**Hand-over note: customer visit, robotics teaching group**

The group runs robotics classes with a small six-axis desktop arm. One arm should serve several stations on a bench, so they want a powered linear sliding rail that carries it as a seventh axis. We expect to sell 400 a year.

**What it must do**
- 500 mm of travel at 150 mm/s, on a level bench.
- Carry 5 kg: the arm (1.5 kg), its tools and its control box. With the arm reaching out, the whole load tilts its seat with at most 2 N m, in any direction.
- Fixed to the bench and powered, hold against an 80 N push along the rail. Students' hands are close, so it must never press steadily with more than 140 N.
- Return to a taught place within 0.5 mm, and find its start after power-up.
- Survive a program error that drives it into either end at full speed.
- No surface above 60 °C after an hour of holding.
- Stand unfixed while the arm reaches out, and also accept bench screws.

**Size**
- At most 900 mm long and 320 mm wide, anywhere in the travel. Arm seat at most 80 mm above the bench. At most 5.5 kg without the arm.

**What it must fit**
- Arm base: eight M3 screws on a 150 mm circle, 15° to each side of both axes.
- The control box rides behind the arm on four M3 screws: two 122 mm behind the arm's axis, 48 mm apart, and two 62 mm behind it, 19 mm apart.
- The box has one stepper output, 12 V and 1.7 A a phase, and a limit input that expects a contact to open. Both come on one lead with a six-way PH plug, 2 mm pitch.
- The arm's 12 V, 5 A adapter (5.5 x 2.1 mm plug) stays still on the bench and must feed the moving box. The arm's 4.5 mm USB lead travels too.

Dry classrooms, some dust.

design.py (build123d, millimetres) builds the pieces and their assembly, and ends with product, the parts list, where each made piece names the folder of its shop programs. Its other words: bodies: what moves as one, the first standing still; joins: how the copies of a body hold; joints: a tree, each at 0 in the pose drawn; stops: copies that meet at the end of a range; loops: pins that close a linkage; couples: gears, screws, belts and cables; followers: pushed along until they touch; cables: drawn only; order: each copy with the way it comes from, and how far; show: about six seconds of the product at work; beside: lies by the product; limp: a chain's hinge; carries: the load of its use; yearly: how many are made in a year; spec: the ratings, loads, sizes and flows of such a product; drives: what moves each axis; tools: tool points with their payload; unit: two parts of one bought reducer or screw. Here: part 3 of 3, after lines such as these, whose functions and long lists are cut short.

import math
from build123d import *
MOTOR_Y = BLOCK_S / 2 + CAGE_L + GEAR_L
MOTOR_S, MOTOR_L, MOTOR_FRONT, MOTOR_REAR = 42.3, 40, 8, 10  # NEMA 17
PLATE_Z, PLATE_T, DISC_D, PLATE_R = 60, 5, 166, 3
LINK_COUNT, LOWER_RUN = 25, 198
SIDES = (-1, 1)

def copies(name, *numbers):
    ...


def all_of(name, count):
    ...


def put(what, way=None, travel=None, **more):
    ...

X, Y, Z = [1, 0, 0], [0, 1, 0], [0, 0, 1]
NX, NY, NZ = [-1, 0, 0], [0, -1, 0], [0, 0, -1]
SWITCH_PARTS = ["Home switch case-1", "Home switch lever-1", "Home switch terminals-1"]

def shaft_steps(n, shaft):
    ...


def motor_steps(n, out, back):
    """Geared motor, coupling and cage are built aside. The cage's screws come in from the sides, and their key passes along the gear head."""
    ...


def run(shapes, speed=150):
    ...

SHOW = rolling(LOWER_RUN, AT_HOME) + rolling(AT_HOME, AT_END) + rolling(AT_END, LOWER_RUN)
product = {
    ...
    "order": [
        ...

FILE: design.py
        {"group": "slider", "steps": [
            put("Slider-1"), put(all_of("Fixed stud", 2), NZ, 20),
            *[put([f"Roller inner ring-{n}", f"Roller outer ring-{n}"], NZ, 20) for n in (1, 2)], put(copies("Roller nut", 1, 2), NZ, 10),
            put(copies("Bumper", 1, 2), NX, 10), put(copies("Bumper", 3, 4), X, 10)]},
        put("@slider", NX, 160),
        *[put([f"Roller inner ring-{n}", f"Roller outer ring-{n}"], Y, 25) for n in (3, 4)], put(all_of("Roller spacer", 2), Y, 25),
        put(all_of("Eccentric stud", 2), Z, 30), put(copies("Roller nut", 3, 4), NZ, 10),
        put("End block-1", NX, 20), put(copies("Rail screw", 1, 2, 3, 4), NX, 60), put("End block-2", X, 20), put(copies("Rail screw", 5, 6, 7, 8), X, 60),
        put(copies("Dowel", 1, 2), NX, 15), put(copies("Dowel", 3, 4), X, 15),
        shaft_steps(1, "Drive shaft-1"), put("@pulley 1", NX, 30), shaft_steps(2, "Idler shaft-1"), put("@pulley 2", X, 30),
        *[put(f"Belt clamp-{n}", path=[[40 * s, 0, 0], [0, 0, 30]]) for n, s in enumerate(SIDES, 1)],
        put("Belt-1", in_place="threaded"),
        put(all_of("Tension yoke", 2), Z, 25), put(all_of("Clamp screw", 4), Z, 25),
        put("End cap-1", NX, 30), put(copies("Cap screw", 1, 2, 3, 4), NX, 50), put("End cap-2", X, 30), put(copies("Cap screw", 5, 6, 7, 8), X, 50),
        *motor_steps(1, NY, Y), *motor_steps(2, Y, NY),
        put("Home flag-1", NY, 20), put(all_of("Flag screw", 2), NY, 45),
        {"group": "home board", "steps": [put("Home board-1"), put(all_of("Home socket", 2), NZ, 10), put(SWITCH_PARTS, NZ, 10)]},
        {"group": "plate", "steps": [put("Switch housing-1"), put("@home board", Z, 15), put(all_of("Board screw", 2), Z, 15), put("Arm plate-1", Z, 15), put("Housing screw-1", NZ, 20),
                                     put("Chain moving end-1", NZ, 20), put(all_of("Chain screw", 2), NZ, 25), put(["Cable clip-4", "Plug clip-1"], NZ, 10)]},
        put("@plate", Z, 30), put(all_of("Plate screw", 4), Z, 20),
        put("Tension screw-1", NX, 130), put("Tension screw-2", X, 50),
        {"group": "bracket", "steps": [put("Chain bracket-1"), put("Chain fixed end-1", Z, 20), put(all_of("Anchor screw", 2), NZ, 15), put(all_of("Anchor nut", 2), Z, 15),
                                       put("Supply inlet-1", NY, 12), put("Inlet nut-1", Y, 15), put("Harness splice-1", Z, 15), put("Splice screw-1", Z, 15)]},
        put("@bracket", Y, 20), put(all_of("Bracket screw", 2), Y, 20),
        *[put(link, in_place="opened") for link in all_of("Chain link", LINK_COUNT)],  # each link's cheeks spring over the pins of the next
        put("Motor plug-1", NX, 15), put("Motor plug-2", X, 15), put("Motor plug-3", path=[[0, 6, 0], [0, 0, -20]]), put("Supply plug-1", NX, 25),
        put(copies("Cable clip", 1, 3), NX, 10), put("Cable clip-2", X, 10), *[put(strap, in_place="tied") for strap in all_of("Cable tie", 2)],
        put(copies("Coupling screw", 1, 3), NX, 30),
        put(all_of("Foot", 2), Z, 40),
    ],
    "show": run(SHOW),
    "carries": [{"on": ["Arm plate-1"], "newtons": 50}],
    "beside": all_of("Foot", 2),
    "spec": {"grams": 4300,
             "size": [None, 2 * (MOTOR_Y + MOTOR_L), PLATE_Z + PLATE_T], "volts": 12},
}
